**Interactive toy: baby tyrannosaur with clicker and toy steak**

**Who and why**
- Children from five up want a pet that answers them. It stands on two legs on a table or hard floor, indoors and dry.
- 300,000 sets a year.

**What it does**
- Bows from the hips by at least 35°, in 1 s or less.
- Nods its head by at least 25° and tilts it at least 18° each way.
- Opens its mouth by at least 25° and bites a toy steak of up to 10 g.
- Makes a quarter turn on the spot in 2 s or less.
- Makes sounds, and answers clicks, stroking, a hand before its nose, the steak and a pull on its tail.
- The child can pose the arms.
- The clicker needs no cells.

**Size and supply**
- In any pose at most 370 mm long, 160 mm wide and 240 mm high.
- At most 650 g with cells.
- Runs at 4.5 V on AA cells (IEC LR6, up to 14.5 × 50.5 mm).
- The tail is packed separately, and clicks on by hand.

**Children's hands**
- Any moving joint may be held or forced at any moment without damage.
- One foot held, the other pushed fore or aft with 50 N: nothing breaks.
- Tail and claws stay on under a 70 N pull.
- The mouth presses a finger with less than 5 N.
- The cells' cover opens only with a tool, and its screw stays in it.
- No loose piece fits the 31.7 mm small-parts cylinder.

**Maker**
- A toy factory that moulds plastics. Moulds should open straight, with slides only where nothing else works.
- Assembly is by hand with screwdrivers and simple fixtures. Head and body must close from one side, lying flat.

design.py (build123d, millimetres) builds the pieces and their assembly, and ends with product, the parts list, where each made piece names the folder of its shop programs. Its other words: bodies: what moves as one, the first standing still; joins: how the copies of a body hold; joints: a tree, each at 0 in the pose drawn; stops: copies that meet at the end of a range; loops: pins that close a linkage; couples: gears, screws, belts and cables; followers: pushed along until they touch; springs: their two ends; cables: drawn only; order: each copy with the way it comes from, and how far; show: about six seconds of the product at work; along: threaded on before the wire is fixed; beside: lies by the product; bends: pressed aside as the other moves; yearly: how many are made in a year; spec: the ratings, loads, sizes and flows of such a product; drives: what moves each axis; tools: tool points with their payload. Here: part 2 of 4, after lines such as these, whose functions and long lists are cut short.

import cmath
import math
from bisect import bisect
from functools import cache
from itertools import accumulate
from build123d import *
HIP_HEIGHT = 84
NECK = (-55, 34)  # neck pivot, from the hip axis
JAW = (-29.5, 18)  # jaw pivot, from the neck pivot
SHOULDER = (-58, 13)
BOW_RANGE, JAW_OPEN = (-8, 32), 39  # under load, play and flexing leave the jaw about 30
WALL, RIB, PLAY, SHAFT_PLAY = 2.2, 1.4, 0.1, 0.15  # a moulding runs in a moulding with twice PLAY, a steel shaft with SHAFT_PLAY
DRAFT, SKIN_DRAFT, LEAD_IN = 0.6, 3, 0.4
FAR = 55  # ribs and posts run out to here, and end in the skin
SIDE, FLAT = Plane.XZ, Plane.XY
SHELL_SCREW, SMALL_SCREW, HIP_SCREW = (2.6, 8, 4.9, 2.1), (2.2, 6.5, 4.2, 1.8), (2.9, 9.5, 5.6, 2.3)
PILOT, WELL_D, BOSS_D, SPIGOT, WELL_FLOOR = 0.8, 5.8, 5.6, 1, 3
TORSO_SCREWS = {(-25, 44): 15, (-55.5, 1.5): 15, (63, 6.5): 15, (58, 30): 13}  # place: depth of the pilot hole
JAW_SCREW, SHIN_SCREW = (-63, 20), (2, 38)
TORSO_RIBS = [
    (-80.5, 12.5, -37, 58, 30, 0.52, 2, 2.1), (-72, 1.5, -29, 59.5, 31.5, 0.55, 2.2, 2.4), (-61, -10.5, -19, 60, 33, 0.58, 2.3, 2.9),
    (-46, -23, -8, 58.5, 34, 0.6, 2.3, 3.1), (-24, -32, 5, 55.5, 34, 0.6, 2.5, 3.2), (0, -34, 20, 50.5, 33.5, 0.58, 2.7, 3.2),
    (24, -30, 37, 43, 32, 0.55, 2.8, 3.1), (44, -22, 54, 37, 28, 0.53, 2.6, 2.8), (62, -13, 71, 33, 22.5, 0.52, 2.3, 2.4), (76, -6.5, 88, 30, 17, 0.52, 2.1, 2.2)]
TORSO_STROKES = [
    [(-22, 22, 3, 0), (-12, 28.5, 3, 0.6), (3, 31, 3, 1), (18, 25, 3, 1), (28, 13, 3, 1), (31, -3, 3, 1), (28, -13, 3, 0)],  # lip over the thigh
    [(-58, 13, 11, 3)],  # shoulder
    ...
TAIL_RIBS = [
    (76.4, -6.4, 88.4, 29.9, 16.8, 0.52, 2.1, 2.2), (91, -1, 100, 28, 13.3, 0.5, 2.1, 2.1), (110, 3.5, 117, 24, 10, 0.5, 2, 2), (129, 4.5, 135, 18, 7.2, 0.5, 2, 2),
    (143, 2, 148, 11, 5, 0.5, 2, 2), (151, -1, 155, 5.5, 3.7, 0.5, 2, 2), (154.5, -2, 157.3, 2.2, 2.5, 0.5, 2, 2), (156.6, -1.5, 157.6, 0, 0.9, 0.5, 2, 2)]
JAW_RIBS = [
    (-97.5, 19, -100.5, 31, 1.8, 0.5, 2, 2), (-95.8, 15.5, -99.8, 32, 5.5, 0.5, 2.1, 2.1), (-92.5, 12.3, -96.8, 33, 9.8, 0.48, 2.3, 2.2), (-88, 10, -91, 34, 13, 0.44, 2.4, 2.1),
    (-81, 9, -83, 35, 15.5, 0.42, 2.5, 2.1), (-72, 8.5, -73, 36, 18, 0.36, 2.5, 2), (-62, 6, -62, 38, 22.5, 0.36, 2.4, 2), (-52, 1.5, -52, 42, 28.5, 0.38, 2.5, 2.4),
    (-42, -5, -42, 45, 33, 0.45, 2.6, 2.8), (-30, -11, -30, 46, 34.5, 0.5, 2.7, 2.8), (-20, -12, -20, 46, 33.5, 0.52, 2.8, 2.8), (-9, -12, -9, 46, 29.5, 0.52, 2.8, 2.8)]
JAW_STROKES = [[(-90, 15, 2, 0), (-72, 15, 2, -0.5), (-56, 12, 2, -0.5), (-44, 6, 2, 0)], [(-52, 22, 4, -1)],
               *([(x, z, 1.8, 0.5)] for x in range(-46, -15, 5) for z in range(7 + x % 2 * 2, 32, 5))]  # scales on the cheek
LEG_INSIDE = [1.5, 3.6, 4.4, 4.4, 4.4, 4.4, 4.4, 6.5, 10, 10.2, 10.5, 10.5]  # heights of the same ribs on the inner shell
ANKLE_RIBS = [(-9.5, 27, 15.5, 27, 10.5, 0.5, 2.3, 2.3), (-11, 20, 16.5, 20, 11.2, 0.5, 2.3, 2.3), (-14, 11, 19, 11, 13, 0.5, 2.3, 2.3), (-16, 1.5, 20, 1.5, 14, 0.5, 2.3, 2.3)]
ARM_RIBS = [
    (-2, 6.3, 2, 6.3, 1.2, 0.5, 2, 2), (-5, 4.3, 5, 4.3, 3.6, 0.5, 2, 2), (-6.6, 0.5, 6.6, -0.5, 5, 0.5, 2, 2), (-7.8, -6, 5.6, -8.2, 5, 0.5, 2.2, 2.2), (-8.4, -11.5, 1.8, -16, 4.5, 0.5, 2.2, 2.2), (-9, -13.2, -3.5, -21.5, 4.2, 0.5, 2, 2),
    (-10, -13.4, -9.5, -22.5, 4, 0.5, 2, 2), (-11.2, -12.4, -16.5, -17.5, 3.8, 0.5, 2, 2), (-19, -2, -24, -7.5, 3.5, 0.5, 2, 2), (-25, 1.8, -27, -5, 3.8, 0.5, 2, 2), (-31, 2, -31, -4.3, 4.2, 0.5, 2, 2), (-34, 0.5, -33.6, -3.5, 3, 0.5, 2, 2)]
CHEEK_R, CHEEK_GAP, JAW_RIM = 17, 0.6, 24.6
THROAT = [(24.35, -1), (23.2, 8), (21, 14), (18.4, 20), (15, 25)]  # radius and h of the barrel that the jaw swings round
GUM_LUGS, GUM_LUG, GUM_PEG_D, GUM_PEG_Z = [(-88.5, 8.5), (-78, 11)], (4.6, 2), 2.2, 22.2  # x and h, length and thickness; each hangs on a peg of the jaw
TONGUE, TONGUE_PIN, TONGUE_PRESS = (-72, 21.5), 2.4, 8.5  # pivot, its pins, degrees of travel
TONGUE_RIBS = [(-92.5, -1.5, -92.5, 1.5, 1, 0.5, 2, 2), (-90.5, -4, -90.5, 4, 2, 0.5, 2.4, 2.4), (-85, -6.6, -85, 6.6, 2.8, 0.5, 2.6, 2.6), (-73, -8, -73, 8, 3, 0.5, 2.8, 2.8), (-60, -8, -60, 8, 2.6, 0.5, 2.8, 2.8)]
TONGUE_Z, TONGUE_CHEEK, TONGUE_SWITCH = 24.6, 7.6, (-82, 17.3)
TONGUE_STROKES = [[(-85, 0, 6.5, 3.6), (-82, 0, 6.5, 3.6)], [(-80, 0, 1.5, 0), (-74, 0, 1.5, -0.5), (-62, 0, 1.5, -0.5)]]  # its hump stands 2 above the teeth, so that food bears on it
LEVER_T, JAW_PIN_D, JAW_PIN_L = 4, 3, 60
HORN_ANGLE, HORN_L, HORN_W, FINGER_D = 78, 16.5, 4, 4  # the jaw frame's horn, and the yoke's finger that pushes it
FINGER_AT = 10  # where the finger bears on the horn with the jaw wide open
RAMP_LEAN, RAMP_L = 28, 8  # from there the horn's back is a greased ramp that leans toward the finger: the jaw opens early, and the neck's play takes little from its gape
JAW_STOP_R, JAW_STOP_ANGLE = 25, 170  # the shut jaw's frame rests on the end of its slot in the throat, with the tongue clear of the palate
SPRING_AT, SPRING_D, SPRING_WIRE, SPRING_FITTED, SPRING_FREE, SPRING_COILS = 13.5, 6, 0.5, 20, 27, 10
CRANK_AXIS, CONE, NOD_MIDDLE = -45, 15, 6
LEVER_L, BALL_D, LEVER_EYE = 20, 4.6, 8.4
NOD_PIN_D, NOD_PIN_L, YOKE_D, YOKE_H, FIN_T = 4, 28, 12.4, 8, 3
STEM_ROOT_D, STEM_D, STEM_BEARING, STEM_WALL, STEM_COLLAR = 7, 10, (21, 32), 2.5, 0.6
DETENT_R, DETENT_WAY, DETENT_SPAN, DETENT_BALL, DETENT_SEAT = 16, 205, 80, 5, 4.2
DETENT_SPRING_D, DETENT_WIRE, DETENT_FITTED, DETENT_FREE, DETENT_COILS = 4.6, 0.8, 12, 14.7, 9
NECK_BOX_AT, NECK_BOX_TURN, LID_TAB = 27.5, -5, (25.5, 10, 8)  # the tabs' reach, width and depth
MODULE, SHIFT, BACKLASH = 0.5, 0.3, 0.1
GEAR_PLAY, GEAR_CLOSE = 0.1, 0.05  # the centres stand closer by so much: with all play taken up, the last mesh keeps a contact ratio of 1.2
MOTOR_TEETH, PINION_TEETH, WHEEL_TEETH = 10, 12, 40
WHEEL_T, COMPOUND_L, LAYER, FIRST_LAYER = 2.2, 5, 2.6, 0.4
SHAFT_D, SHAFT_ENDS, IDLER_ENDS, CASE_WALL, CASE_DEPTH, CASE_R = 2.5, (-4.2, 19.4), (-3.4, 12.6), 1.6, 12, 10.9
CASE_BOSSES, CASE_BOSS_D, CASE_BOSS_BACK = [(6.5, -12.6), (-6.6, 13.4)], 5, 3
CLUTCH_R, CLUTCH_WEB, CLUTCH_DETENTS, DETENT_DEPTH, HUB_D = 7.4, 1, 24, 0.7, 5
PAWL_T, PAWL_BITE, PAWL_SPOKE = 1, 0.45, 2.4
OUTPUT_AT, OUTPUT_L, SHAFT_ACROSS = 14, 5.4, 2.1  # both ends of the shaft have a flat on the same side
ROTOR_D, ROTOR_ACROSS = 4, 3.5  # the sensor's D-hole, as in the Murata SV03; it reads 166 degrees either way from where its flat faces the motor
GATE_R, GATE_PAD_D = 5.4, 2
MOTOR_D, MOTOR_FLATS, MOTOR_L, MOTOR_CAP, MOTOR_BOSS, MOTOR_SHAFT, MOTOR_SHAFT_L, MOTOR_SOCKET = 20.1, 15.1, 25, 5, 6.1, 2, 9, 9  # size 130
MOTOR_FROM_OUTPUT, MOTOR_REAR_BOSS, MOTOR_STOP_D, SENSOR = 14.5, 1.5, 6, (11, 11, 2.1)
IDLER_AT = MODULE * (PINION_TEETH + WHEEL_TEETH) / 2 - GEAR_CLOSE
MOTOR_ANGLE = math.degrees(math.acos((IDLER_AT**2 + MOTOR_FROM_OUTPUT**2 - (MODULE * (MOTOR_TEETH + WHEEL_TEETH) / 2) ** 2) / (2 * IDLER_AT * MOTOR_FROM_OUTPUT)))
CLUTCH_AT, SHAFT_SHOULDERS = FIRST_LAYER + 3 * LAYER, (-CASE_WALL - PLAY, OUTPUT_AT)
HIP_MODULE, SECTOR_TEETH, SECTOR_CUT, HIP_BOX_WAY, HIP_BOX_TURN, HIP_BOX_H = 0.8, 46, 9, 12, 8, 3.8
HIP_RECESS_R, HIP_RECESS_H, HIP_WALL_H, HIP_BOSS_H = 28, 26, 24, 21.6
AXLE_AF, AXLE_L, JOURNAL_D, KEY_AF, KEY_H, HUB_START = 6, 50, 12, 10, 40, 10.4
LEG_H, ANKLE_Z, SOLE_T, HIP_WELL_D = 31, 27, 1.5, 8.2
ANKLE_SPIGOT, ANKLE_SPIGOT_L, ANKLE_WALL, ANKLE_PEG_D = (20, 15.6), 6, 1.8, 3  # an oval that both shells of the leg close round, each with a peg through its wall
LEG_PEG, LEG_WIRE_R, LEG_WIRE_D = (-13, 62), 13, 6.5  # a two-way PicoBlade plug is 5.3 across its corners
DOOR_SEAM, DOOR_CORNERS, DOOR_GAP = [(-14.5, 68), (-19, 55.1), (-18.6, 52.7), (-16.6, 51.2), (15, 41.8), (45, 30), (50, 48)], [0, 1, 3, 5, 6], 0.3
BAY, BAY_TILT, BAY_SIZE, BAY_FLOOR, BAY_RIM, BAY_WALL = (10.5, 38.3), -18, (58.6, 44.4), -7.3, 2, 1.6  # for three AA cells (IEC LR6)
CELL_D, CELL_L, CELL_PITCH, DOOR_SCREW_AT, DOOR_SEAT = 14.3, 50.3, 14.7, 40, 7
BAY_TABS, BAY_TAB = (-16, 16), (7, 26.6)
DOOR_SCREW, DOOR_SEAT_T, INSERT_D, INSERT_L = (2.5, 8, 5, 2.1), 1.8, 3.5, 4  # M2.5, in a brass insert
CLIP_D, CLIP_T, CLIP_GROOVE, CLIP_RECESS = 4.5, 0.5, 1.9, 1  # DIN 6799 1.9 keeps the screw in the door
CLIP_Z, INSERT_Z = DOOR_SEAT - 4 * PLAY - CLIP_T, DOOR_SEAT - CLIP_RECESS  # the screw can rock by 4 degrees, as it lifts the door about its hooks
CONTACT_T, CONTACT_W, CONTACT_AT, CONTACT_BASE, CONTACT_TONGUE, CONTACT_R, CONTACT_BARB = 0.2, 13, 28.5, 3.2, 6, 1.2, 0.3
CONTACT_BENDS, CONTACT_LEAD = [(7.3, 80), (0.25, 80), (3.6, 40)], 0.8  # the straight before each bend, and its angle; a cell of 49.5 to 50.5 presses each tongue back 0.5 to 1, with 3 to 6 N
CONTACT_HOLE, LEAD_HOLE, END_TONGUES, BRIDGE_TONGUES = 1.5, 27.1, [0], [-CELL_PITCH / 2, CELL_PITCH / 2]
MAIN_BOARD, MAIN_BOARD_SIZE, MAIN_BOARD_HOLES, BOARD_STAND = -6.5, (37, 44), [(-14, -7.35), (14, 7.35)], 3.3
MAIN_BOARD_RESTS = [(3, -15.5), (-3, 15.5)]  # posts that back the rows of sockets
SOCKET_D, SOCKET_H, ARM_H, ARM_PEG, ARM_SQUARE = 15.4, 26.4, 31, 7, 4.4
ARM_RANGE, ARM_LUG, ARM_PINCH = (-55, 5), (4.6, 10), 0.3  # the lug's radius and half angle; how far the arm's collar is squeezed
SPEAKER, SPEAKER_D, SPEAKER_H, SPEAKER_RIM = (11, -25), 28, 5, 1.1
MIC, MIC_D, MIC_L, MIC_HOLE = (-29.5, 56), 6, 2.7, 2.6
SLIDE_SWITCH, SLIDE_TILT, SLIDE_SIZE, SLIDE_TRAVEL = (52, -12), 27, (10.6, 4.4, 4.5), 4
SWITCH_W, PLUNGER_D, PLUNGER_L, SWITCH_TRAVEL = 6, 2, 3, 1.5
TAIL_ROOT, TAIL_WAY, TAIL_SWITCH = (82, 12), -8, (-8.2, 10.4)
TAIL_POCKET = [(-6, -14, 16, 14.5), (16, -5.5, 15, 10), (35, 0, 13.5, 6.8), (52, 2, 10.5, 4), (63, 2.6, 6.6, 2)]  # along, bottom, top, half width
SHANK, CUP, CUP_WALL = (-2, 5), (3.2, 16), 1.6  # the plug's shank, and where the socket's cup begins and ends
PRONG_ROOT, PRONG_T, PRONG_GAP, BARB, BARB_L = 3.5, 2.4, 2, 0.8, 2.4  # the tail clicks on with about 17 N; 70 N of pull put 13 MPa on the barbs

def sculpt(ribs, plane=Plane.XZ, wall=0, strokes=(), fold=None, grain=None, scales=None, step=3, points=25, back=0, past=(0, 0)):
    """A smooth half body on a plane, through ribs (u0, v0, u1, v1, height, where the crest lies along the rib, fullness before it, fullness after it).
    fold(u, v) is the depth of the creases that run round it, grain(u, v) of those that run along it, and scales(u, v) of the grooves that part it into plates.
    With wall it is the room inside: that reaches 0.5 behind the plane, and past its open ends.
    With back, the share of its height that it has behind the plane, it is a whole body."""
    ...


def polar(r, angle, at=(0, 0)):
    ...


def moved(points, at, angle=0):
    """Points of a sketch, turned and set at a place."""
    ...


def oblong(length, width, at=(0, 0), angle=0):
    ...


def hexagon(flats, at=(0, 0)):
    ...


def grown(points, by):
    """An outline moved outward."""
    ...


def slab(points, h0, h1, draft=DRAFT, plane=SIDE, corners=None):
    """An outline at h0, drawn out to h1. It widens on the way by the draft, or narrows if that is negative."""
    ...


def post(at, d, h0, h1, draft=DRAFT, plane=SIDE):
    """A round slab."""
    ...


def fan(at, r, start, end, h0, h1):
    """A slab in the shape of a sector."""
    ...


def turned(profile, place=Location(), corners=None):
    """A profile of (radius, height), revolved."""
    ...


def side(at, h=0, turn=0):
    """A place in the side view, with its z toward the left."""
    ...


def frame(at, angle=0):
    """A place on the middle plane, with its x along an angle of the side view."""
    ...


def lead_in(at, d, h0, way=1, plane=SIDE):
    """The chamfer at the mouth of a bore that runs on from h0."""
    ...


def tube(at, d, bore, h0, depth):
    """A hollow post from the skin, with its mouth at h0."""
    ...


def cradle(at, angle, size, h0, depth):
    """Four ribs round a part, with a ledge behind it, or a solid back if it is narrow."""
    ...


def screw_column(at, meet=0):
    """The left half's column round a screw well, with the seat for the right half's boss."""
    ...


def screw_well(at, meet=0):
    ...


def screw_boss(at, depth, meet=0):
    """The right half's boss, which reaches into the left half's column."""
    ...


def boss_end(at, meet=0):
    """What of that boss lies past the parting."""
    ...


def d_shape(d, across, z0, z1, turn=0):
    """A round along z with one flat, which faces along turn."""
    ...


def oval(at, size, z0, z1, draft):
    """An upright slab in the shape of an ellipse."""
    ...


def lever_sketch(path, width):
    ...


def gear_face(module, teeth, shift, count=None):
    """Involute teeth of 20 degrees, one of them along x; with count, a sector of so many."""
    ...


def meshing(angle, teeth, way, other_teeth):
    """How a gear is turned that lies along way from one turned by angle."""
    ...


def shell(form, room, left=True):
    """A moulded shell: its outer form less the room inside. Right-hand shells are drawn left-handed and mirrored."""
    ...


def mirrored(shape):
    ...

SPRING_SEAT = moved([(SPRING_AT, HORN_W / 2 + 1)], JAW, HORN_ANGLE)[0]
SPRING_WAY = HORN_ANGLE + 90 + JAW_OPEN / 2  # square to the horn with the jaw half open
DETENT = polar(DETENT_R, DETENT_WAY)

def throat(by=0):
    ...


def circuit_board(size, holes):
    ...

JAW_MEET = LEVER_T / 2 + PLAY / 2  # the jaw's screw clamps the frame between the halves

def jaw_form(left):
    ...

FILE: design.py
@cache
def jaw_room(left):
    with BuildPart() as room:
        add(sculpt(JAW_RIBS, wall=WALL, strokes=JAW_STROKES, step=2.4, points=29, past=(0, 1.5)))
        add(throat(CHEEK_GAP))  # the chin swings clear of the throat
        add(tube(JAW, JAW_PIN_D + 4, JAW_PIN_D + PLAY / 2, THROAT[-1][1] + 0.3, JAW_PIN_L / 2 - THROAT[-1][1]), mode=Mode.SUBTRACT)  # the blind sockets shut the jaw pin in
        add(post(TONGUE_SWITCH, 3.4, SWITCH_W / 2 + 2 * PLAY, FAR), mode=Mode.SUBTRACT)  # keeps the tongue switch in its frame
        add(tube(TONGUE, 5.4, TONGUE_PIN + 3 * PLAY, TONGUE_CHEEK + 0.6, 5), mode=Mode.SUBTRACT)
        for x, h in GUM_LUGS:  # pegs through the lugs of the lower teeth
            tip = h - GUM_LUG[1] / 2 - LEAD_IN
            add([post((x, GUM_PEG_Z), GUM_PEG_D, tip + LEAD_IN, FAR), post((x, GUM_PEG_Z), GUM_PEG_D, tip + LEAD_IN, tip, -45)], mode=Mode.SUBTRACT)
        if left:
            add(screw_column(JAW_SCREW, JAW_MEET), mode=Mode.SUBTRACT)
        else:
            add(screw_boss(JAW_SCREW, 18.5, JAW_MEET), mode=Mode.SUBTRACT)
            add(post(JAW_SCREW, BOSS_D + 2, JAW_MEET, FAR) - post(JAW_SCREW, BOSS_D - 1, 0, FAR, 0), mode=Mode.SUBTRACT)
    return room.part


def make_jaw_left():
    return shell(jaw_form(True), jaw_room(True))


def make_jaw_right():
    return shell(jaw_form(False), jaw_room(False), False)


def make_jaw_frame():
    """Carries the jaw's halves and the tongue switch on the jaw pin; its horn lies between finger and spring, and the lug on its arm stops the shut jaw."""
    with BuildPart() as piece:
        path = [polar(HORN_L, HORN_ANGLE, JAW), JAW, (JAW_SCREW[0] + 5, JAW[1]), (JAW_SCREW[0] - 4, 15), (TONGUE_SWITCH[0] + 5.5, 15)]
        extrude(lever_sketch(path, HORN_W), LEVER_T / 2, both=True)
        foot = polar((HORN_W + FINGER_D) / 2, 90 - RAMP_LEAN, (FINGER_AT, -(HORN_W + FINGER_D) / 2))
        ramp = moved([foot, polar(RAMP_L, -RAMP_LEAN, foot)], JAW, HORN_ANGLE)
        extrude(lever_sketch([*ramp, path[0]], HORN_W), LEVER_T / 2, both=True)
        stop = [polar(r, JAW_STOP_ANGLE, JAW) for r in (JAW_STOP_R - 5, JAW_STOP_R)]
        add(slab([*stop, *((x, JAW[1]) for x, _ in stop[::-1])], -LEVER_T / 2, LEVER_T / 2, 0))
        with BuildSketch(SIDE):
            with Locations(JAW_SCREW):
                Circle(TONGUE_Z - JAW_SCREW[1])  # the tongue's root rests on this eye
            with Locations((TONGUE_SWITCH[0], TONGUE_SWITCH[1] - 0.5)):
                RectangleRounded(SWITCH_W + 3, SWITCH_W + 3.6, 1)
        extrude(amount=LEVER_T / 2, both=True)
        add([post(JAW, JAW_PIN_D + 4.4, 0, way * 6, -DRAFT) for way in (1, -1)])
        add(slab(oblong(2.6, SPRING_D + 0.4, polar(-1.3, SPRING_WAY, SPRING_SEAT), SPRING_WAY), -LEVER_T / 2, LEVER_T / 2, 0))
        add(frame(SPRING_SEAT, SPRING_WAY) * Solid.make_cone(1.95, 1.4, 4, Plane((-1, 0, 0), z_dir=(1, 0, 0))))  # spigot for the spring
        add([post(JAW, JAW_PIN_D - 0.04, -6, 6, 0), lead_in(JAW, JAW_PIN_D, 6, -1), post(JAW_SCREW, BOSS_D + 3 * PLAY, -3, 3, 0)], mode=Mode.SUBTRACT)
        add(slab(oblong(SWITCH_W - 0.04, SWITCH_W - 0.04, TONGUE_SWITCH), -3, 3, 0), mode=Mode.SUBTRACT)
        add(slab(oblong(PLUNGER_D + 1.6, 10, (TONGUE_SWITCH[0], TONGUE_SWITCH[1] + 1)), -3, 3, 0), mode=Mode.SUBTRACT)  # for its plunger and its lugs
    return piece.part


def make_jaw_pin():
    return steel_pin(JAW_PIN_D, -JAW_PIN_L / 2, JAW_PIN_L / 2, LEAD_IN)


def make_tongue():
    plunger_top = TONGUE_SWITCH[1] + SWITCH_W / 2 + PLUNGER_L
    with BuildPart() as tongue:
        add(sculpt(TONGUE_RIBS, Plane.XY.offset(TONGUE_Z), strokes=TONGUE_STROKES, step=2, points=17))
        add(oval((TONGUE_SWITCH[0] - 1, 0), (13, 9), TONGUE_Z, TONGUE_Z + 2.8, -25), mode=Mode.SUBTRACT)  # the hump is hollow
        for way in (1, -1):  # cheeks with the pivot pins
            add(slab(oblong(4, 2.4, (TONGUE[0], way * (TONGUE_CHEEK - 1.2))), TONGUE_Z, TONGUE[1] - 2, -DRAFT, FLAT))
            add(post(TONGUE, TONGUE_PIN, way * (TONGUE_CHEEK - 1), way * (TONGUE_CHEEK + 4), 0))
        add(post((TONGUE_SWITCH[0], 0), 3, TONGUE_Z + 3, plunger_top, -DRAFT, Plane.XY))
    return tongue.part


def coil_spring(d, wire, length):
    with BuildPart() as spring:
        with BuildSketch():
            Circle(d / 2)
            Circle(d / 2 - wire, mode=Mode.SUBTRACT)
        extrude(amount=length)
    return spring.part


def make_jaw_spring():
    return coil_spring(SPRING_D, SPRING_WIRE, SPRING_FITTED)


# ---------------------------------------------------------------- neck

LEVER_ANGLE = CRANK_AXIS - NOD_MIDDLE
NECK_BOX_ANGLE = 90 - NECK_BOX_TURN - MOTOR_ANGLE
CRANK_FLAT = MOTOR_ANGLE + NECK_BOX_ANGLE - 180  # the sensor is at the middle of its track with the head up and the jaw open
CRANK_THROW, CRANK_REACH = polar(LEVER_L, CONE)[::-1]
FINGER_TIP = moved(moved([(FINGER_AT, -(HORN_W + FINGER_D) / 2)], JAW, HORN_ANGLE + JAW_OPEN), (0, 0), NOD_MIDDLE - CONE)[0]


def make_neck_yoke():
    """Its stem tilts in the torso, head and lever nod on the pin through its fork, and its finger opens the jaw."""
    front, back = STEM_BEARING
    with BuildPart() as yoke:
        finger = [(0, 0), (-10, 17), (-15.5, 24), FINGER_TIP]
        extrude(lever_sketch(finger, FINGER_D), LEVER_T / 2, both=True)
        add(slab([*finger, (-15, 12.5), (-3.5, 0)], -LEVER_T / 2, LEVER_T / 2, 0))  # web that stiffens it
        r, collar = STEM_D / 2, (front + STEM_WALL + 2 * PLAY, back - STEM_WALL - 2 * PLAY)
        stem = [(0, 0), (STEM_ROOT_D / 2, 0), (STEM_ROOT_D / 2, 12), (r, front - 1), (r, collar[0]), (r + STEM_COLLAR, collar[0]), (r + STEM_COLLAR, collar[1]), (r, collar[1]), (r, back), (0, back)]
        add(turned(stem, Rot(0, 90, 0)))
        for way in (1, -1):  # the fork's cheeks, and fins that stiffen the stem sideways
            add(post((0, 0), YOKE_D, 0, way * YOKE_H, -DRAFT))
            plan = [(0, 0), (0, -way * (YOKE_H - 0.3)), (YOKE_D / 2, -way * (YOKE_H - 0.3)), (front - 0.5, -way * (r - 0.3)), (front - 0.5, 0)]
            add(slab(oblong(2 * front, FIN_T), 0, way * YOKE_H, -DRAFT) & slab(plan, -FIN_T, FIN_T, 0, FLAT))
        add([yoke_core(), yoke_fork(), post((0, 0), NOD_PIN_D - 0.04, -YOKE_H, YOKE_H, 0), lead_in((0, 0), NOD_PIN_D, YOKE_H, -1)], mode=Mode.SUBTRACT)
    return yoke.part


def yoke_core():
    return post((0, 0), 4.4, STEM_BEARING[1], YOKE_D / 2 + 0.5, -DRAFT, Plane.YZ)


def yoke_fork():
    """The slot in which the lever swings; it opens downward."""
    r = LEVER_EYE / 2 + 2 * PLAY
    profile = [(-YOKE_D, r), (0.42 * r, r), (r, 0.42 * r), (r + 0.1, -0.6 * r), (r + 2, -r), (r + 3, -FAR), (-YOKE_D - 1, -FAR)]
    return slab(profile, -LEVER_T, LEVER_T, 0) & slab(oblong(FAR, LEVER_T + 2 * PLAY), r + 1, -FAR, DRAFT, FLAT)


def make_nod_pin():
    return steel_pin(NOD_PIN_D, 0, NOD_PIN_L, 0.4)  # ISO 2338


def make_neck_lever():
    """Swings on the nod pin. The crank leads its ball end, and its sector has the seat for the head's sprung ball."""
    root, ball = polar(LEVER_L - 8, LEVER_ANGLE), polar(LEVER_L, LEVER_ANGLE)
    rim = [polar(DETENT_R + 3.5, DETENT_WAY + k * DETENT_SPAN / 4) for k in range(-2, 3)]
    with BuildPart() as lever:
        add(slab([(0, 0), *rim, polar(2, -75, root), polar(2, 70, root), (1.6, -5), (3.2, -2)], -LEVER_T / 2, LEVER_T / 2, 0, corners=[0, 1, 5, 6, 7, 8, 9]))
        add([post(at, d, -LEVER_T / 2, LEVER_T / 2, 0) for at, d in (((0, 0), LEVER_EYE), (root, 4.4))])
        add(frame(root, LEVER_ANGLE) * Solid.make_cone(1.9, 1.3, 8, Plane.YZ))
        with Locations(side(ball)):
            Sphere(BALL_D / 2)
        add([post((0, 0), NOD_PIN_D + SHAFT_PLAY, -LEVER_T, LEVER_T, 0), lead_in((0, 0), NOD_PIN_D, LEVER_T / 2, -1)], mode=Mode.SUBTRACT)
        add(post(DETENT, DETENT_SEAT, -LEVER_T / 2, 1.4 - LEVER_T / 2, -45), mode=Mode.SUBTRACT)
    return lever.part


def make_detent_ball():
    with BuildPart() as ball:
        Sphere(DETENT_BALL / 2)
    return ball.part


def make_detent_spring():
    return coil_spring(DETENT_SPRING_D, DETENT_WIRE, DETENT_FITTED)


def make_crank():
    """Pressed on the flat of the neck gearbox's shaft; the lever's ball runs in its socket."""
    height = NECK_BOX_AT + CASE_DEPTH + CASE_WALL - CRANK_REACH - OUTPUT_AT
    with BuildPart() as crank:
        with BuildSketch():
            with Locations((CRANK_THROW / 2, 0)):
                SlotCenterToCenter(CRANK_THROW, BALL_D + 3)
        extrude(amount=height + 1.6, taper=DRAFT)
        add(keyed_bore(height + 1.6, CRANK_FLAT), mode=Mode.SUBTRACT)
        add(lead_in((CRANK_THROW, 0), BALL_D + 2 * PLAY, height + 1.6, -1, FLAT), mode=Mode.SUBTRACT)
        add(post((CRANK_THROW, 0), BALL_D + 2 * PLAY, height + 1.6, height - 1.4, 0, Plane.XY), mode=Mode.SUBTRACT)
        add(post((CRANK_THROW, 0), BALL_D + 2 * PLAY, height - 1.4, 1.6, -DRAFT, Plane.XY), mode=Mode.SUBTRACT)
    return crank.part


# ---------------------------------------------------------------- gearbox
# Its z runs along the output shaft from the case's floor to the lid; the idler pin lies along x.

MOTOR_AT = polar(MOTOR_FROM_OUTPUT, MOTOR_ANGLE)
MOTOR_PLACE = Pos(*MOTOR_AT, -CASE_WALL) * Rot(0, 0, MOTOR_ANGLE + 90)
PINION_MIDDLE = meshing(HIP_BOX_WAY, SECTOR_TEETH, HIP_BOX_WAY, PINION_TEETH)  # the hip pinion's turn at the middle of the bow
PINION_FLAT = HIP_BOX_TURN - PINION_MIDDLE  # there the sensor is at the middle of its track


def chamber(by, h0, h1, draft):
    """The room round the gears."""
    return [post(at, 2 * (r + by), h0, h1, draft, FLAT) for at, r in (((0, 0), CASE_R), ((IDLER_AT, 0), CASE_R), (MOTOR_AT, 4))]


def case_block(h0, h1, draft=0):
    return [*chamber(CASE_WALL, h0, h1, draft), *(post(at, CASE_BOSS_D + 0.6, h0, h1, draft, FLAT) for at in CASE_BOSSES)]


def motor_outline(by=0):
    with BuildSketch() as sketch:
        Circle(MOTOR_D / 2 + by)
        Rectangle(2 * MOTOR_D, MOTOR_FLATS + 2 * by, mode=Mode.INTERSECT)
    return sketch.sketch


def make_gear_case():
    with BuildPart() as case:
        add(case_block(-CASE_WALL, CASE_DEPTH, -DRAFT))
        extrude(MOTOR_PLACE * motor_outline(1.35), -MOTOR_SOCKET, taper=1.5)
        extrude(MOTOR_PLACE * motor_outline(1.35), CASE_WALL)
        add([post(at, CASE_BOSS_D, 0, -CASE_WALL - CASE_BOSS_BACK, 0, FLAT) for at in CASE_BOSSES])
        add(chamber(0, 0, CASE_DEPTH, 1.2), mode=Mode.SUBTRACT)
        extrude(MOTOR_PLACE * motor_outline(-0.02), -3, mode=Mode.SUBTRACT)  # grips the motor's can
        extrude(MOTOR_PLACE * Pos(0, 0, -MOTOR_SOCKET) * motor_outline(0.12), MOTOR_SOCKET - 3, taper=1, mode=Mode.SUBTRACT)
        add([post((0, 0), 4.7, 0, FIRST_LAYER + LAYER - 0.2, -2, FLAT), post((IDLER_AT, 0), 5, 0, FIRST_LAYER - 0.2, 0, FLAT), post((IDLER_AT, 0), 4.7, 0, IDLER_ENDS[0] - 1, -2, FLAT)])
        for y in (-1, 1):  # the sensor lies between these and the motor's socket
            add(Rot(0, 0, MOTOR_ANGLE) * slab(oblong(7, 1.2, (0, y * (SENSOR[1] + PLAY + 1.2) / 2)), -CASE_WALL, -CASE_WALL - 1.6, 0, FLAT))
        for at, d in (((0, 0), SHAFT_D + GEAR_PLAY), ((IDLER_AT, 0), SHAFT_D - 0.04), (MOTOR_AT, MOTOR_BOSS + PLAY)):
            add(post(at, d, IDLER_ENDS[0], LAYER + 1, 0, FLAT), mode=Mode.SUBTRACT)
        add([lead_in((0, 0), SHAFT_D, FIRST_LAYER + LAYER - 0.2, -1, FLAT), lead_in((IDLER_AT, 0), SHAFT_D, FIRST_LAYER - 0.2, -1, FLAT)], mode=Mode.SUBTRACT)
        add([post(at, PILOT * SMALL_SCREW[0], CASE_DEPTH, -2.5, -DRAFT, FLAT) for at in CASE_BOSSES], mode=Mode.SUBTRACT)
    return case.part


@cache
def make_hip_lid():
    with BuildPart() as lid:
        add(case_block(CASE_DEPTH, CASE_DEPTH + CASE_WALL))
        boss = FIRST_LAYER + 2 * LAYER + COMPOUND_L + 0.2
        add(post((IDLER_AT, 0), 4.8, CASE_DEPTH, boss, 0, FLAT))
        add(post(MOTOR_AT, 8.4, CASE_DEPTH, CASE_DEPTH - 1.2, -3, FLAT) - post((0, 0), 2 * CASE_R, 0, CASE_DEPTH, 0, FLAT))  # this pilot and the idler pin locate the lid
        add([post((IDLER_AT, 0), SHAFT_D + PLAY / 2, 8, IDLER_ENDS[1] + PLAY, 0, FLAT), lead_in((IDLER_AT, 0), SHAFT_D, boss, 1, FLAT)], mode=Mode.SUBTRACT)  # blind, like its hole in the case: the idler pin can't work out
        for at, d in (((0, 0), HUB_D + GEAR_PLAY), *((at, SMALL_SCREW[0] + 0.3) for at in CASE_BOSSES)):
            add(post(at, d, 8, CASE_DEPTH + CASE_WALL, 0, FLAT), mode=Mode.SUBTRACT)
    return lid.part


def make_neck_lid():
    """The same lid with two tabs, channels that fill the pockets of the torso's halves, so that the gearbox can't rock."""
    reach, width, depth = LID_TAB
    way = MOTOR_ANGLE + NECK_BOX_TURN
    with BuildPart() as lid:
        add(make_hip_lid())
        for sign in (1, -1):
            add(slab(oblong(reach - 8, width, polar(sign * (reach + 8) / 2, way), way), CASE_DEPTH, CASE_DEPTH + CASE_WALL, 0, FLAT))
            for at in moved([(sign * (reach + 9) / 2, k * (width - RIB) / 2) for k in (1, -1)], (0, 0), way):
                add(slab(oblong(reach - 9, RIB, at, way), CASE_DEPTH + CASE_WALL, CASE_DEPTH + depth, -DRAFT, FLAT))
    return lid.part


def keyed_bore(length, turn):
    """The tight bore for the output shaft's flat end."""
    return d_shape(SHAFT_D - 0.04, SHAFT_ACROSS - 0.04, 0, length, turn)


def timing_mark(at, z):
    return post(at, 1, z, z - 0.3, 0, FLAT)


def make_motor_pinion():
    with BuildPart() as gear:
        extrude(gear_face(MODULE, MOTOR_TEETH, SHIFT), 4, dir=(0, 0, 1))
        Cylinder((MOTOR_SHAFT - 0.04) / 2, 12, mode=Mode.SUBTRACT)
    return gear.part


def make_hip_pinion():
    """The gap at its mark takes the sector's marked tooth."""
    with BuildPart() as gear:
        extrude(gear_face(HIP_MODULE, PINION_TEETH, SHIFT), OUTPUT_L, dir=(0, 0, 1))
        add([keyed_bore(OUTPUT_L, PINION_FLAT), timing_mark(polar(3, HIP_BOX_WAY + 180 - PINION_MIDDLE), OUTPUT_L)], mode=Mode.SUBTRACT)
    return gear.part


def make_compound_gear():
    with BuildPart() as gear:
        extrude(gear_face(MODULE, WHEEL_TEETH, -SHIFT), WHEEL_T, dir=(0, 0, 1))
        extrude(gear_face(MODULE, PINION_TEETH, SHIFT), COMPOUND_L, dir=(0, 0, 1))
        with BuildSketch():  # the web is thinned
            Circle(7.8)
            Circle(3, mode=Mode.SUBTRACT)
            with PolarLocations(GATE_R, 3):  # pads for the pin gates
                Circle(GATE_PAD_D / 2, mode=Mode.SUBTRACT)
        extrude(amount=0.8, mode=Mode.SUBTRACT)
        Cylinder((SHAFT_D + GEAR_PLAY) / 2, 3 * COMPOUND_L, mode=Mode.SUBTRACT)
    return gear.part


def make_clutch_wheel():
    """Runs free on the output shaft, and drives the hub through a ring of detents."""
    height = CASE_DEPTH - CLUTCH_AT - 0.2
    with BuildPart() as wheel:
        extrude(gear_face(MODULE, WHEEL_TEETH, -SHIFT), height, dir=(0, 0, 1))
        add(slab([polar(CLUTCH_R + DETENT_DEPTH * (1 - k % 2), 180 * k / CLUTCH_DETENTS) for k in range(2 * CLUTCH_DETENTS)], CLUTCH_WEB, height, 0, FLAT), mode=Mode.SUBTRACT)
        Cylinder((SHAFT_D + GEAR_PLAY) / 2, 3 * height, mode=Mode.SUBTRACT)
    return wheel.part


def make_clutch_hub():
    """Four springy pawls, two facing each way, which ride over the detents' 35 degree flanks when the animal is forced."""
    rim, pitch = CLUTCH_R - 0.3, 360 / CLUTCH_DETENTS
    nose = [(rim - PAWL_T, -0.8), (CLUTCH_R, -0.8), (CLUTCH_R + PAWL_BITE, -0.2), (CLUTCH_R + PAWL_BITE, 0.2), (CLUTCH_R, 0.8), (rim - PAWL_T, 0.8)]
    with BuildPart() as hub:
        with BuildSketch():
            for turn in (0, 180):
                SlotArc(Edge.make_circle(rim - PAWL_T / 2, start_angle=turn + pitch, end_angle=turn + 180 - pitch), PAWL_T)
                for way in (1, -1):
                    Polygon(*moved(nose, (0, 0), turn + way * pitch), align=None)
            Rectangle(PAWL_SPOKE, 2 * rim - PAWL_T)
        extrude(amount=CASE_DEPTH - CLUTCH_AT - CLUTCH_WEB - 0.3)
        add(post((0, 0), HUB_D, 0, OUTPUT_AT - CLUTCH_AT - CLUTCH_WEB - 0.1, 0, FLAT))
        Cylinder((SHAFT_D - 0.04) / 2, 20, mode=Mode.SUBTRACT)
    return hub.part


def steel_pin(d, start, end, edge=0.2):
    with BuildPart() as pin:
        add(post((0, 0), d, start, end, 0, FLAT))
        chamfer(pin.edges().filter_by(GeomType.CIRCLE), edge)
    return pin.part


def make_output_shaft():
    """Knurled to 2.7 under the clutch hub. Its flats clock the sensor to the pinion or crank, which stop on their shoulders."""
    with BuildPart() as shaft:
        add(steel_pin(SHAFT_D, *SHAFT_ENDS))
        for shoulder, end in zip(SHAFT_SHOULDERS, SHAFT_ENDS):
            add(slab(oblong(SHAFT_D, SHAFT_D, (SHAFT_ACROSS, 0)), shoulder, end, 0, FLAT), mode=Mode.SUBTRACT)
    return shaft.part


def make_sensor_hub():
    """Keys the sensor's D-hole to the output shaft."""
    top, end = -PLAY, SHAFT_ENDS[0] + CASE_WALL
    with BuildPart() as hub:
        add(d_shape(ROTOR_D - PLAY / 2, ROTOR_ACROSS - PLAY / 2, end, top))
        add(Pos(0, 0, end) * keyed_bore(top - end, 0), mode=Mode.SUBTRACT)
    return hub.part


def make_idler_pin():
    return steel_pin(SHAFT_D, 0, IDLER_ENDS[1] - IDLER_ENDS[0])  # ISO 2338

def make_motor():
    with BuildPart() as motor:
        extrude(motor_outline(), MOTOR_CAP - MOTOR_L)
        fillet(motor.faces().sort_by(Axis.Z)[-1].edges(), 0.9)
        extrude(Pos(0, 0, MOTOR_CAP - MOTOR_L) * motor_outline(-0.5), -MOTOR_CAP)  # end cap
        add(post((0, 0), MOTOR_BOSS, -MOTOR_L - MOTOR_REAR_BOSS, CASE_WALL, 0, FLAT))
        add(post((0, 0), MOTOR_SHAFT + 0.04, -2.6, CASE_WALL, 0, FLAT), mode=Mode.SUBTRACT)
        with Locations((-6.6, 0, -MOTOR_L - 1.5), (6.6, 0, -MOTOR_L - 1.5)):
            Box(0.4, 2, 3)  # terminals
    return motor.part


def make_motor_shaft():
    return steel_pin(MOTOR_SHAFT, -2.5, MOTOR_SHAFT_L)


def make_angle_sensor():
    with BuildPart() as sensor:
        with BuildSketch():
            RectangleRounded(*SENSOR[:2], 1.5)
            Circle(3.05, mode=Mode.SUBTRACT)
        extrude(amount=-SENSOR[2])
        with Locations(*[(-SENSOR[0] / 2 - 0.7, y, -SENSOR[2] + 0.3) for y in (-2.5, 0, 2.5)]):
            Box(2, 1, 0.3)
    return sensor.part


def make_sensor_rotor():
    with BuildPart() as rotor:
        add(post((0, 0), 6, -PLAY, -SENSOR[2], 0, FLAT))
        add(d_shape(ROTOR_D, ROTOR_ACROSS, -SENSOR[2], 0), mode=Mode.SUBTRACT)
    return rotor.part


# ---------------------------------------------------------------- torso

HIP_OUTPUT = polar(HIP_MODULE * (SECTOR_TEETH + PINION_TEETH) / 2, HIP_BOX_WAY)
HIP_BOX_ANGLE = HIP_BOX_TURN - MOTOR_ANGLE
HIP_BOX = side(HIP_OUTPUT, HIP_BOX_H, HIP_BOX_ANGLE)
CRANK_FRAME = frame(NECK, CRANK_AXIS) * Plane(origin=(0, 0, 0), x_dir=(0, 0, 1), z_dir=(-1, 0, 0)).location  # z toward the head, x up its nape
NECK_BOX = CRANK_FRAME * Pos(0, 0, -NECK_BOX_AT - CASE_DEPTH - CASE_WALL) * Rot(0, 0, NECK_BOX_ANGLE)
BAY_FRAME, TAIL_FRAME = frame(BAY, BAY_TILT), frame(TAIL_ROOT, TAIL_WAY)
BAY_BOTTOM = BAY_FLOOR - BAY_WALL


@cache
def torso_skin():
    return sculpt(TORSO_RIBS[::-1], strokes=TORSO_STROKES, fold=lambda x, z: 0.25, grain=lambda x, z: 0.3 * (z < 46 - x / 4), step=2.4, points=61)


@cache
def torso_inside():
    return sculpt(TORSO_RIBS, wall=WALL, strokes=TORSO_STROKES, step=3, points=29, past=(4, -WALL))


def hip_recess(by, h):
    """The thigh swings in this."""
    points = [(-46, -45), (-43, -15), (-38.5, -4), (-31.5, 6.5), *(polar(HIP_RECESS_R, a) for a in range(140, -11, -30)), (26, -16), (20, -45)]
    return slab(grown(points, by), h, FAR, 2, corners=[0, len(points) - 1])


def in_tail(*points):
    return moved(points, TAIL_ROOT, TAIL_WAY)


@cache
def torso_form(left):
    with BuildPart() as form:
        add(torso_skin())
        add([hip_recess(0, HIP_RECESS_H), post(SHOULDER, SOCKET_D, SOCKET_H, FAR, 3)], mode=Mode.SUBTRACT)
        add(slab(DOOR_SEAM, -1, FAR, corners=DOOR_CORNERS), mode=Mode.SUBTRACT)
        if left:
            add([screw_well(at) for at in TORSO_SCREWS], mode=Mode.SUBTRACT)
        else:
            add([boss_end(at) for at in TORSO_SCREWS])
            add([post(at, CASE_BOSS_D + 2.6, CASE_WALL - HIP_BOX_H, 1) - post(at, CASE_BOSS_D + PLAY, 1, -3) for at in moved(CASE_BOSSES, HIP_OUTPUT, HIP_BOX_ANGLE)])
    return form.part


def door_notch(by=0):
    """The door's tongue round its screw."""
    with BuildSketch() as sketch:
        with BuildLine():
            tip = CenterArc((DOOR_SCREW_AT, 0), 4.6 - by, -55, 110)
            Polyline(tip @ 1, tip @ 1 + tip % 1 * 11, tip @ 0 - tip % 0 * 11, tip @ 0)
        make_face()
    return BAY_FRAME * Solid.extrude(Pos(0, 0, DOOR_SEAT - 2) * sketch.face(), (0, 0, 15))


@cache
def torso_room(left):
    stem = lambda d, x0, x1: frame(NECK, 0) * post((0, 0), d, x0, x1, 0, Plane.YZ)
    front, back = STEM_BEARING
    with BuildPart() as room:
        add(torso_inside())
        add([hip_recess(2, HIP_WALL_H), post(SHOULDER, SOCKET_D + 4, SOCKET_H - 1, FAR, 3), post(SHOULDER, SOCKET_D + 4, SOCKET_H - 1, SOCKET_H - 2, -45)], mode=Mode.SUBTRACT)
        add(post((0, 0), JOURNAL_D + 4, HIP_BOSS_H, HIP_RECESS_H), mode=Mode.SUBTRACT)  # hip bearing
        add([post((0, 0), JOURNAL_D + 2 * PLAY, HIP_RECESS_H + 1, 10), lead_in((0, 0), JOURNAL_D + 3 * PLAY, HIP_BOSS_H), post(SHOULDER, ARM_PEG + 2 * PLAY, 20, SOCKET_H + 1, 0), post(SHOULDER, ARM_PEG + 3.6, SOCKET_H - 2, 18, 3)])
        add(fan(SHOULDER, ARM_LUG[0] + 2 * PLAY, 90 + ARM_RANGE[0] - ARM_LUG[1], 90 + ARM_RANGE[1] + ARM_LUG[1], 20, SOCKET_H + 1))  # the shoulder pin's lug swings in this
        # bearing of the neck yoke
        middle, rise = (NECK[0] + (front + back) / 2, NECK[1]), 0 if left else 1.2  # it rises to join the screw's boss
        half = STEM_D / 2 + 2.2
        block = moved([(front, -half), (back - 1.2, -half), (back, 1.2 - half), (back, half + rise), (front + STEM_WALL + rise, half + rise), (front, half - 1.2)], NECK)  # its corners clear the gearbox and the nape
        add(slab(block, 0, FAR) - slab(oblong(back - front - 2 * STEM_WALL, STEM_D + 2 * STEM_COLLAR + 0.5, middle), 0, FAR, -DRAFT), mode=Mode.SUBTRACT)
        # pockets for the tabs of the neck gearbox and of the battery box
        add(cradle(polar(NECK_BOX_AT + CASE_WALL - LID_TAB[2] / 2, CRANK_AXIS, NECK), CRANK_AXIS, (LID_TAB[2], LID_TAB[1]), LID_TAB[0] - 2.8, LID_TAB[0]), mode=Mode.SUBTRACT)
        for at in moved([(u, BAY_BOTTOM + BAY_WALL / 2) for u in BAY_TABS], BAY, BAY_TILT):
            add(cradle(at, BAY_TILT, (BAY_TAB[0] + PLAY, BAY_WALL + PLAY), BAY_TAB[1] - 2.4, BAY_TAB[1]), mode=Mode.SUBTRACT)
        # speaker cup, microphone pocket and switch pockets
        add(slab(oblong(SPEAKER_D + 4, 4, (SPEAKER[0], SPEAKER[1] + SPEAKER_RIM / 2)), 0, FAR), mode=Mode.SUBTRACT)
        add(slab(oblong(MIC_D + 2.6, 9, (MIC[0], MIC[1] + 0.6)), 0, FAR), mode=Mode.SUBTRACT)
        add(slab(oblong(SLIDE_SIZE[0] + 2 * RIB, SLIDE_SIZE[2] + 5, moved([(0, -1.1)], SLIDE_SWITCH, SLIDE_TILT)[0], SLIDE_TILT), 0, FAR), mode=Mode.SUBTRACT)
        add(cradle(in_tail(TAIL_SWITCH)[0], TAIL_WAY, (SWITCH_W, SWITCH_W), 0, SWITCH_W / 2), mode=Mode.SUBTRACT)
        add(slab(in_tail(*oblong(RIB, 13, (TAIL_SWITCH[0] - SWITCH_W / 2 - RIB / 2, 1))), 0, FAR), mode=Mode.SUBTRACT)  # guide of the tail plug
        if left:
            add([screw_column(at) for at in TORSO_SCREWS], mode=Mode.SUBTRACT)
            lid = HIP_BOX_H + CASE_DEPTH + CASE_WALL + PLAY / 2  # these two hold the hip gearbox down
            add([tube(at, 7.4, 4.8, lid, depth) for at, depth in zip(moved([CASE_BOSSES[1], (IDLER_AT, 0)], HIP_OUTPUT, HIP_BOX_ANGLE), (10.5, 8.5))], mode=Mode.SUBTRACT)
        else:
            add([screw_boss(at, depth) for at, depth in TORSO_SCREWS.items()], mode=Mode.SUBTRACT)
            for at, depth in zip(moved(CASE_BOSSES, HIP_OUTPUT, HIP_BOX_ANGLE), (24, 28)):
                add(post(at, CASE_BOSS_D + 2.6, CASE_WALL - HIP_BOX_H, FAR) - post(at, CASE_BOSS_D + PLAY, 1, -3) - post(at, CASE_BOSS_D - 0.6, 1, depth, -DRAFT), mode=Mode.SUBTRACT)
            behind = CASE_WALL + MOTOR_L + MOTOR_REAR_BOSS + 2 * PLAY  # a post behind each motor keeps it in its socket
            add(tube(polar(MOTOR_FROM_OUTPUT, HIP_BOX_TURN, HIP_OUTPUT), MOTOR_STOP_D, 3.2, behind - HIP_BOX_H, 2.5), mode=Mode.SUBTRACT)
            add(tube(polar(NECK_BOX_AT + CASE_DEPTH + CASE_WALL + behind + MOTOR_STOP_D / 2 + PLAY, CRANK_AXIS, NECK), MOTOR_STOP_D, 3.2, MOTOR_FROM_OUTPUT - 2, 11.5), mode=Mode.SUBTRACT)
            add(post((0, LEG_WIRE_R), LEG_WIRE_D, 20, HIP_RECESS_H + 1, 0))  # the foot motor's plug is threaded through here
        # seats and openings on the parting line
        seats = [
            stem(STEM_D + 2 * PLAY, front - 1, back + 1), stem(STEM_D + 2 * STEM_COLLAR + 4 * PLAY, front + STEM_WALL + PLAY, back - STEM_WALL - PLAY), door_notch(),
            turned([(0, -3), (12, -3), (12, 0), (SPEAKER_D / 2 + PLAY, 0), (SPEAKER_D / 2 + PLAY, SPEAKER_RIM + PLAY), (12.6, SPEAKER_RIM + PLAY), (12.6, 4), (0, 4)], frame(SPEAKER)),
            turned([(0, -6), (2.2, -6), (2.2, -MIC_L - PLAY), (MIC_D / 2 + PLAY, -MIC_L - PLAY), (MIC_D / 2 + PLAY, 0), (MIC_HOLE / 2, 0), (MIC_HOLE / 2, 8), (0, 8)], frame(MIC)),
            slab(oblong(MIC_D - 1.6, MIC_L - 0.7, (MIC[0], MIC[1] - MIC_L / 2 - 0.3)), 1, 10, -DRAFT),
            *(slab(oblong(2, 9, (SPEAKER[0] + x, SPEAKER[1] - 7)), -0.5, 9 - abs(x) / 3, -DRAFT) for x in (-8, -4, 0, 4, 8)),
            slab(oblong(SLIDE_SIZE[0] + 2 * PLAY, SLIDE_SIZE[2] + 2 * PLAY, SLIDE_SWITCH, SLIDE_TILT), -0.5, SLIDE_SIZE[1] / 2 + PLAY, 0),
            slab(oblong(SLIDE_SIZE[0] - 1.5, SLIDE_SIZE[2] - 0.2, SLIDE_SWITCH, SLIDE_TILT), 1, 12, -DRAFT),
            slab(oblong(SLIDE_TRAVEL + 3.4, 20, SLIDE_SWITCH, SLIDE_TILT), -0.5, 1.3, 0),
            slab(in_tail(*oblong(26, SHANK[1] - SHANK[0] + 3 * PLAY, (-7, sum(SHANK) / 2))), -0.5, LEVER_T / 2 + 1.5 * PLAY, 0),
            slab(in_tail(*oblong(SWITCH_W + 4, PLUNGER_D + 2.4, TAIL_SWITCH)), -0.5, 1.6, 0)]
        for seat in seats:
            add(seat & Solid.make_box(400, 60, 400, Plane((-200, -59.5, -200))))
    return room.part


def make_torso_left():
    return shell(torso_form(True), torso_room(True))


def make_torso_right():
    return shell(torso_form(False), torso_room(False), False)


def door_region():
    with BuildPart() as region:
        add(slab(grown(DOOR_SEAM, -DOOR_GAP), -FAR, FAR, 0, corners=DOOR_CORNERS))
        add(door_notch(DOOR_GAP))
    return region.part


def door_hooks(top=8):
    return [slab(oblong(6, 5, (-33.3, y)), 6.4, top, -DRAFT, FLAT) for y in (-5, 5)]


@cache
def door_form():
    """The door is drawn as the battery box lies."""
    with BuildPart() as form:
        add(torso_skin())
        mirror(about=SIDE)
        add(door_region(), mode=Mode.INTERSECT)
        add(BAY_FRAME * post((DOOR_SCREW_AT, 0), 5.4, DOOR_SEAT + DOOR_SEAT_T, 20, 2, FLAT), mode=Mode.SUBTRACT)
    return BAY_FRAME.inverse() * form.part


@cache
def door_room():
    with BuildPart() as room:
        add(BAY_FRAME.inverse() * sculpt(TORSO_RIBS, wall=WALL, step=4, points=29, back=1))
        add(post((DOOR_SCREW_AT, 0), 8, DOOR_SEAT, 20, DRAFT, FLAT), mode=Mode.SUBTRACT)
        add([slab(oblong(RIB, 36, (u, 0)), CELL_D / 2 + 0.3, 25, DRAFT, FLAT) for u in (-13, 13)], mode=Mode.SUBTRACT)  # ribs hold the cells down
        add([slab(oblong(6, 5, (-33.3, y)), 6.4, 25, DRAFT, FLAT) for y in (-5, 5)], mode=Mode.SUBTRACT)  # roots of the hooks
        add(post((DOOR_SCREW_AT, 0), DOOR_SCREW[0] + 0.3, 0, DOOR_SEAT + 3, 0, FLAT))
    return room.part


def make_battery_door():
    with BuildPart() as door:
        add(shell(door_form(), door_room()))
        add(door_hooks())
    return door.part


def make_battery_box():
    (length, width), posts = BAY_SIZE, [(MAIN_BOARD + x, -y) for x, y in MAIN_BOARD_HOLES]
    with BuildPart() as box:
        add(slab(oblong(length + 2 * BAY_WALL, width + 2 * BAY_WALL), BAY_BOTTOM, BAY_RIM, -DRAFT, FLAT))
        add([slab(oblong(BAY_TAB[0], 2 * BAY_TAB[1], (u, 0)), BAY_BOTTOM, BAY_FLOOR, 0, FLAT) for u in BAY_TABS])
        add(slab(oblong(DOOR_SCREW_AT - length / 2, 2.4, ((DOOR_SCREW_AT + length / 2) / 2, 0)), BAY_BOTTOM, BAY_RIM, -DRAFT, FLAT))
        add(post((DOOR_SCREW_AT, 0), 2 * INSERT_D + 0.4, BAY_BOTTOM, DOOR_SEAT, -DRAFT, FLAT))
        add(slab(oblong(length, width), BAY_FLOOR, BAY_RIM, DRAFT, FLAT), mode=Mode.SUBTRACT)
        for way in (1, -1):
            add(slab(oblong(40, 1.2, (0, way * CELL_PITCH / 2)), BAY_FLOOR, BAY_FLOOR + 3, 0, FLAT))  # between the cells
            for k in (-1, 0, 1):  # each contact is pressed in between a rib behind it and two before it
                add(slab(oblong(1.4, 4, (way * (CONTACT_AT + 0.7), k * CELL_PITCH)), BAY_FLOOR, BAY_FLOOR + 3, 0, FLAT))
                add([slab(oblong(1.2, 1.6, (way * (CONTACT_AT - CONTACT_T - 0.57), k * CELL_PITCH + y)), BAY_FLOOR, BAY_FLOOR + 3, 0, FLAT) for y in (-5, 5)])
            add([slab(oblong(3, CELL_PITCH - CONTACT_W + 0.04, (way * CONTACT_AT, way * k * CELL_PITCH)), BAY_FLOOR, BAY_FLOOR + 3, 0, FLAT) for k in (-1.5, 0.5, 1.5)])
            add(post((way * LEAD_HOLE, way * CELL_PITCH), 2.2, BAY_BOTTOM, BAY_FLOOR + 1, 0, FLAT), mode=Mode.SUBTRACT)  # lead holes
        add([post(at, 4.8, BAY_BOTTOM, BAY_BOTTOM - BOARD_STAND, -DRAFT, FLAT) for at in posts])
        add([post((MAIN_BOARD + x, -y), 2.6, BAY_BOTTOM, BAY_BOTTOM - BOARD_STAND, -1.2, FLAT) for x, y in MAIN_BOARD_RESTS])
        add([post(at, PILOT * SMALL_SCREW[0], BAY_BOTTOM - BOARD_STAND, BAY_FLOOR + 3, -DRAFT, FLAT) for at in posts], mode=Mode.SUBTRACT)
        for d, top, bottom, draft in ((CLIP_D + 0.5, DOOR_SEAT, INSERT_Z, 0), (INSERT_D - 0.04, INSERT_Z, INSERT_Z - INSERT_L, 0), (DOOR_SCREW[0] + 0.5, INSERT_Z, BAY_BOTTOM, -DRAFT)):
            add(post((DOOR_SCREW_AT, 0), d, top, bottom, draft, FLAT), mode=Mode.SUBTRACT)  # for the clip, the insert and the screw's tip
    return box.part


def contact_end(x):
    """An end of the strip, with the barb that bites into the battery box."""
    return [(x, 0), (x, 0.8), (x + math.copysign(CONTACT_BARB, x), 1.7), (x + math.copysign(CONTACT_BARB, x), 2.1), (x, 2.1), (x, CONTACT_BASE)]


def contact(tongues):
    """A barbed strip with a hairpin tongue for each cell. It lies flat on z = 0, with its tongues along y."""
    end = tongues[-1] + CONTACT_W / 2
    with BuildPart() as strip:
        with BuildSketch():
            Polygon(*contact_end(end), *contact_end(-end)[::-1], align=None)
        extrude(amount=CONTACT_T)
        for x in tongues:
            with BuildSketch(Plane.YZ.offset(x)):
                with BuildLine():
                    last = Line((CONTACT_BASE - 1, CONTACT_T / 2), (CONTACT_BASE, CONTACT_T / 2))
                    for length, angle in CONTACT_BENDS:
                        straight = Line(last @ 1, last @ 1 + last % 1 * length)
                        last = JernArc(straight @ 1, straight % 1, CONTACT_R + CONTACT_T / 2, angle)
                    Line(last @ 1, last @ 1 + last % 1 * CONTACT_LEAD)
                trace(line_width=CONTACT_T)
            extrude(amount=CONTACT_TONGUE / 2, both=True)
        with Locations((tongues[0], CONTACT_BASE / 2)):
            Hole(CONTACT_HOLE / 2)  # for the lead
    return strip.part


def make_end_contact():
    return contact(END_TONGUES)


def make_bridge_contact():
    return contact(BRIDGE_TONGUES)


def make_main_board():
    return circuit_board(MAIN_BOARD_SIZE, MAIN_BOARD_HOLES)


# ---------------------------------------------------------------- arms and tail

def make_shoulder_pin():
    """Turns in the shoulder socket, between the ends of a slot; the arm is glued on its square."""
    wall = SOCKET_H - 2
    with BuildPart() as pin:
        add([post((0, 0), ARM_PEG + 3, wall - RIB, wall, 0), post((0, 0), ARM_PEG, wall, SOCKET_H - ARM_PINCH, 0)])
        add(fan((0, 0), ARM_LUG[0], 90 - ARM_LUG[1], 90 + ARM_LUG[1], wall, SOCKET_H - ARM_PINCH))
        add(slab(oblong(ARM_SQUARE, ARM_SQUARE), SOCKET_H - ARM_PINCH, ARM_H + 1.8, -DRAFT))
        add(post((0, 0), 2.4, wall - RIB, SOCKET_H + 3, -DRAFT), mode=Mode.SUBTRACT)
    return pin.part


@cache
def make_arm_left():
    """Soft; its collar presses on the shoulder socket, and holds it by friction."""
    with BuildPart() as arm:
        add(sculpt(ARM_RIBS, SIDE.offset(ARM_H), fold=lambda x, z: 0.25 * (-6 < x and -14 < z < -2 or -28 < x < -15), back=0.8, step=1.2, points=15))
        for root, turn, length in (((-32, -0.2), 88, 7), ((-31.5, -2.4), 122, 6)):  # two fingers
            add(side(root, ARM_H, turn) * turned([(1.7, 0), (1.5, 0.55 * length), (0.5, length), (0, length), (0, 0)], Rot(-90, 0, 0), [0, 2, 3, 4]))
        add(post((0, 0), ARM_PEG + 3.6, SOCKET_H - ARM_PINCH, ARM_H - 0.5, 2.7))
        add(slab(oblong(ARM_SQUARE + PLAY / 2, ARM_SQUARE + PLAY / 2), SOCKET_H - ARM_PINCH, ARM_H + 2, -DRAFT), mode=Mode.SUBTRACT)
    return arm.part


def make_arm_right():
    return mirrored(make_arm_left())


def pocket_at(s):
    """Bottom, top and half width of the tail's pocket, within its mouth."""
    (s0, *a), (s1, *b) = TAIL_POCKET[:2]
    return [p + (q - p) * (s - s0) / (s1 - s0) for p, q in zip(a, b)]


@cache
def tail_form():
    return sculpt(TAIL_RIBS, Plane(TAIL_FRAME.inverse() * SIDE.location), fold=lambda x, z: 0.2, grain=lambda x, z: 0.2 * (x < 145), step=1.8, back=1)


def ovals(rows, wall=0):
    """A loft along the tail through rows of its pocket, less a wall."""
    with BuildPart() as body:
        for s, bottom, top, half in rows:
            with BuildSketch(Plane.YZ.offset(s)):
                with Locations((0, (bottom + top) / 2)):
                    Ellipse((top - bottom) / 2 - wall, half - wall, rotation=90)
        loft(ruled=True)
    return body.part


def tail_pocket():
    return ovals(TAIL_POCKET)


PRONG_MIDDLE, PRONGS_W = sum(pocket_at(CUP[1])[:2]) / 2, 2 * PRONG_T + PRONG_GAP


def tail_cup_room():
    return ovals([(s, *pocket_at(s)) for s in (CUP[0], CUP[1] - CUP_WALL)], CUP_WALL)


def make_tail_socket():
    """A hard cup, cemented in the soft tail; the plug's barbs latch behind its floor."""
    with BuildPart() as socket:
        add(ovals([(s, *pocket_at(s)) for s in CUP], PLAY / 2))
        add(tail_cup_room(), mode=Mode.SUBTRACT)
        add(slab(oblong(LEVER_T + 3 * PLAY, PRONGS_W + 2 * PLAY, (0, PRONG_MIDDLE)), CUP[0], CUP[1], 0, Plane.YZ), mode=Mode.SUBTRACT)
    return socket.part


def make_tail():
    return shell(tail_form(), tail_pocket())


def make_tail_plug():
    """Slides in the torso, and presses the tail switch when the tail is pulled. Its blade and fins fit the socket's cup, and its two prongs click through the floor."""
    arm, guide = TAIL_SWITCH[0] - SWITCH_W / 2 - PLUNGER_L, TAIL_SWITCH[0] - SWITCH_W / 2 - RIB
    floor, latch, inside = CUP[1] - CUP_WALL, CUP[1] + PLAY, CUP_WALL + 0.35
    edge = lambda s, k: (s, pocket_at(s)[k] + (1 - 2 * k) * inside)
    end_face = lambda t: 0.22 + 0.18 * t
    blade = [edge(0, 0), edge(floor, 0), edge(floor, 1), edge(CUP[0], 1)]
    shank = [(end_face(SHANK[1]), SHANK[1]), (arm, SHANK[1]), (arm, TAIL_SWITCH[1] + 2), (arm - 3, TAIL_SWITCH[1] + 2), (arm - 3, SHANK[0]), (end_face(SHANK[0]), SHANK[0])]
    inner, outer = PRONG_GAP / 2, PRONGS_W / 2
    prong = [(PRONG_ROOT - 1, inner), (latch + BARB_L, inner), (latch + BARB_L, outer - 0.3), (latch + 0.3, outer + BARB), (latch, outer + BARB), (latch, outer), (PRONG_ROOT - 1, outer)]
    with BuildPart() as plug:
        add(slab([*blade, *shank], -LEVER_T / 2, LEVER_T / 2, 0))
        add(slab(oblong(2 * (floor - PRONG_ROOT), PRONGS_W + 2, (floor, PRONG_MIDDLE)), -LEVER_T, LEVER_T, 0), mode=Mode.SUBTRACT)
        add(slab(oblong(1.6, 3, (arm - 0.8 + guide - arm - SWITCH_TRAVEL - 0.05, SHANK[1] + 0.3)), -LEVER_T / 2, LEVER_T / 2, 0))  # stop
        for way in (1, -1):
            add(slab([(s, PRONG_MIDDLE + way * t) for s, t in prong], -LEVER_T / 2, LEVER_T / 2, 0))
            fin = oblong(4, 1.6, (7, PRONG_MIDDLE + way * (outer + 1.9)))
            add([slab(fin, 0, hand * 15, -DRAFT) & ovals([(s, *pocket_at(s)) for s in CUP], CUP_WALL + 2 * PLAY) for hand in (1, -1)])  # these centre the tail
    return plug.part


# ---------------------------------------------------------------- hips and legs

HIP = (0, HIP_HEIGHT)
LEG_PLANE = SIDE.offset(LEG_H)
LEG_INNER_H, HUB_FLANGE = LEG_H - LEG_INSIDE[4], HIP_BOSS_H - 2 * PLAY
SECTOR_ANGLE = HIP_BOX_WAY + sum(BOW_RANGE) / 2
ANKLE_X, ANKLE_PEG_Z = (ANKLE_RIBS[0][0] + ANKLE_RIBS[0][2]) / 2, ANKLE_Z + ANKLE_SPIGOT_L / 2


def make_hip_axle():
    with BuildPart() as axle:
        with BuildSketch():
            RegularPolygon(AXLE_AF / 2, 6, major_radius=False)
        extrude(amount=AXLE_L / 2, both=True)
    return axle.part


def axle_socket():
    """Free of draft, so that the axle bears along all of it."""
    mouth = slab(hexagon(AXLE_AF + 2 * LEAD_IN), HUB_START, HUB_START + 2 * LEAD_IN, -45, FLAT)
    return slab(hexagon(AXLE_AF + 0.02), 0, AXLE_L / 2 + PLAY, 0, FLAT) + mouth + post((0, 0), 4.4, AXLE_L / 2, KEY_H - 9, -DRAFT, FLAT)
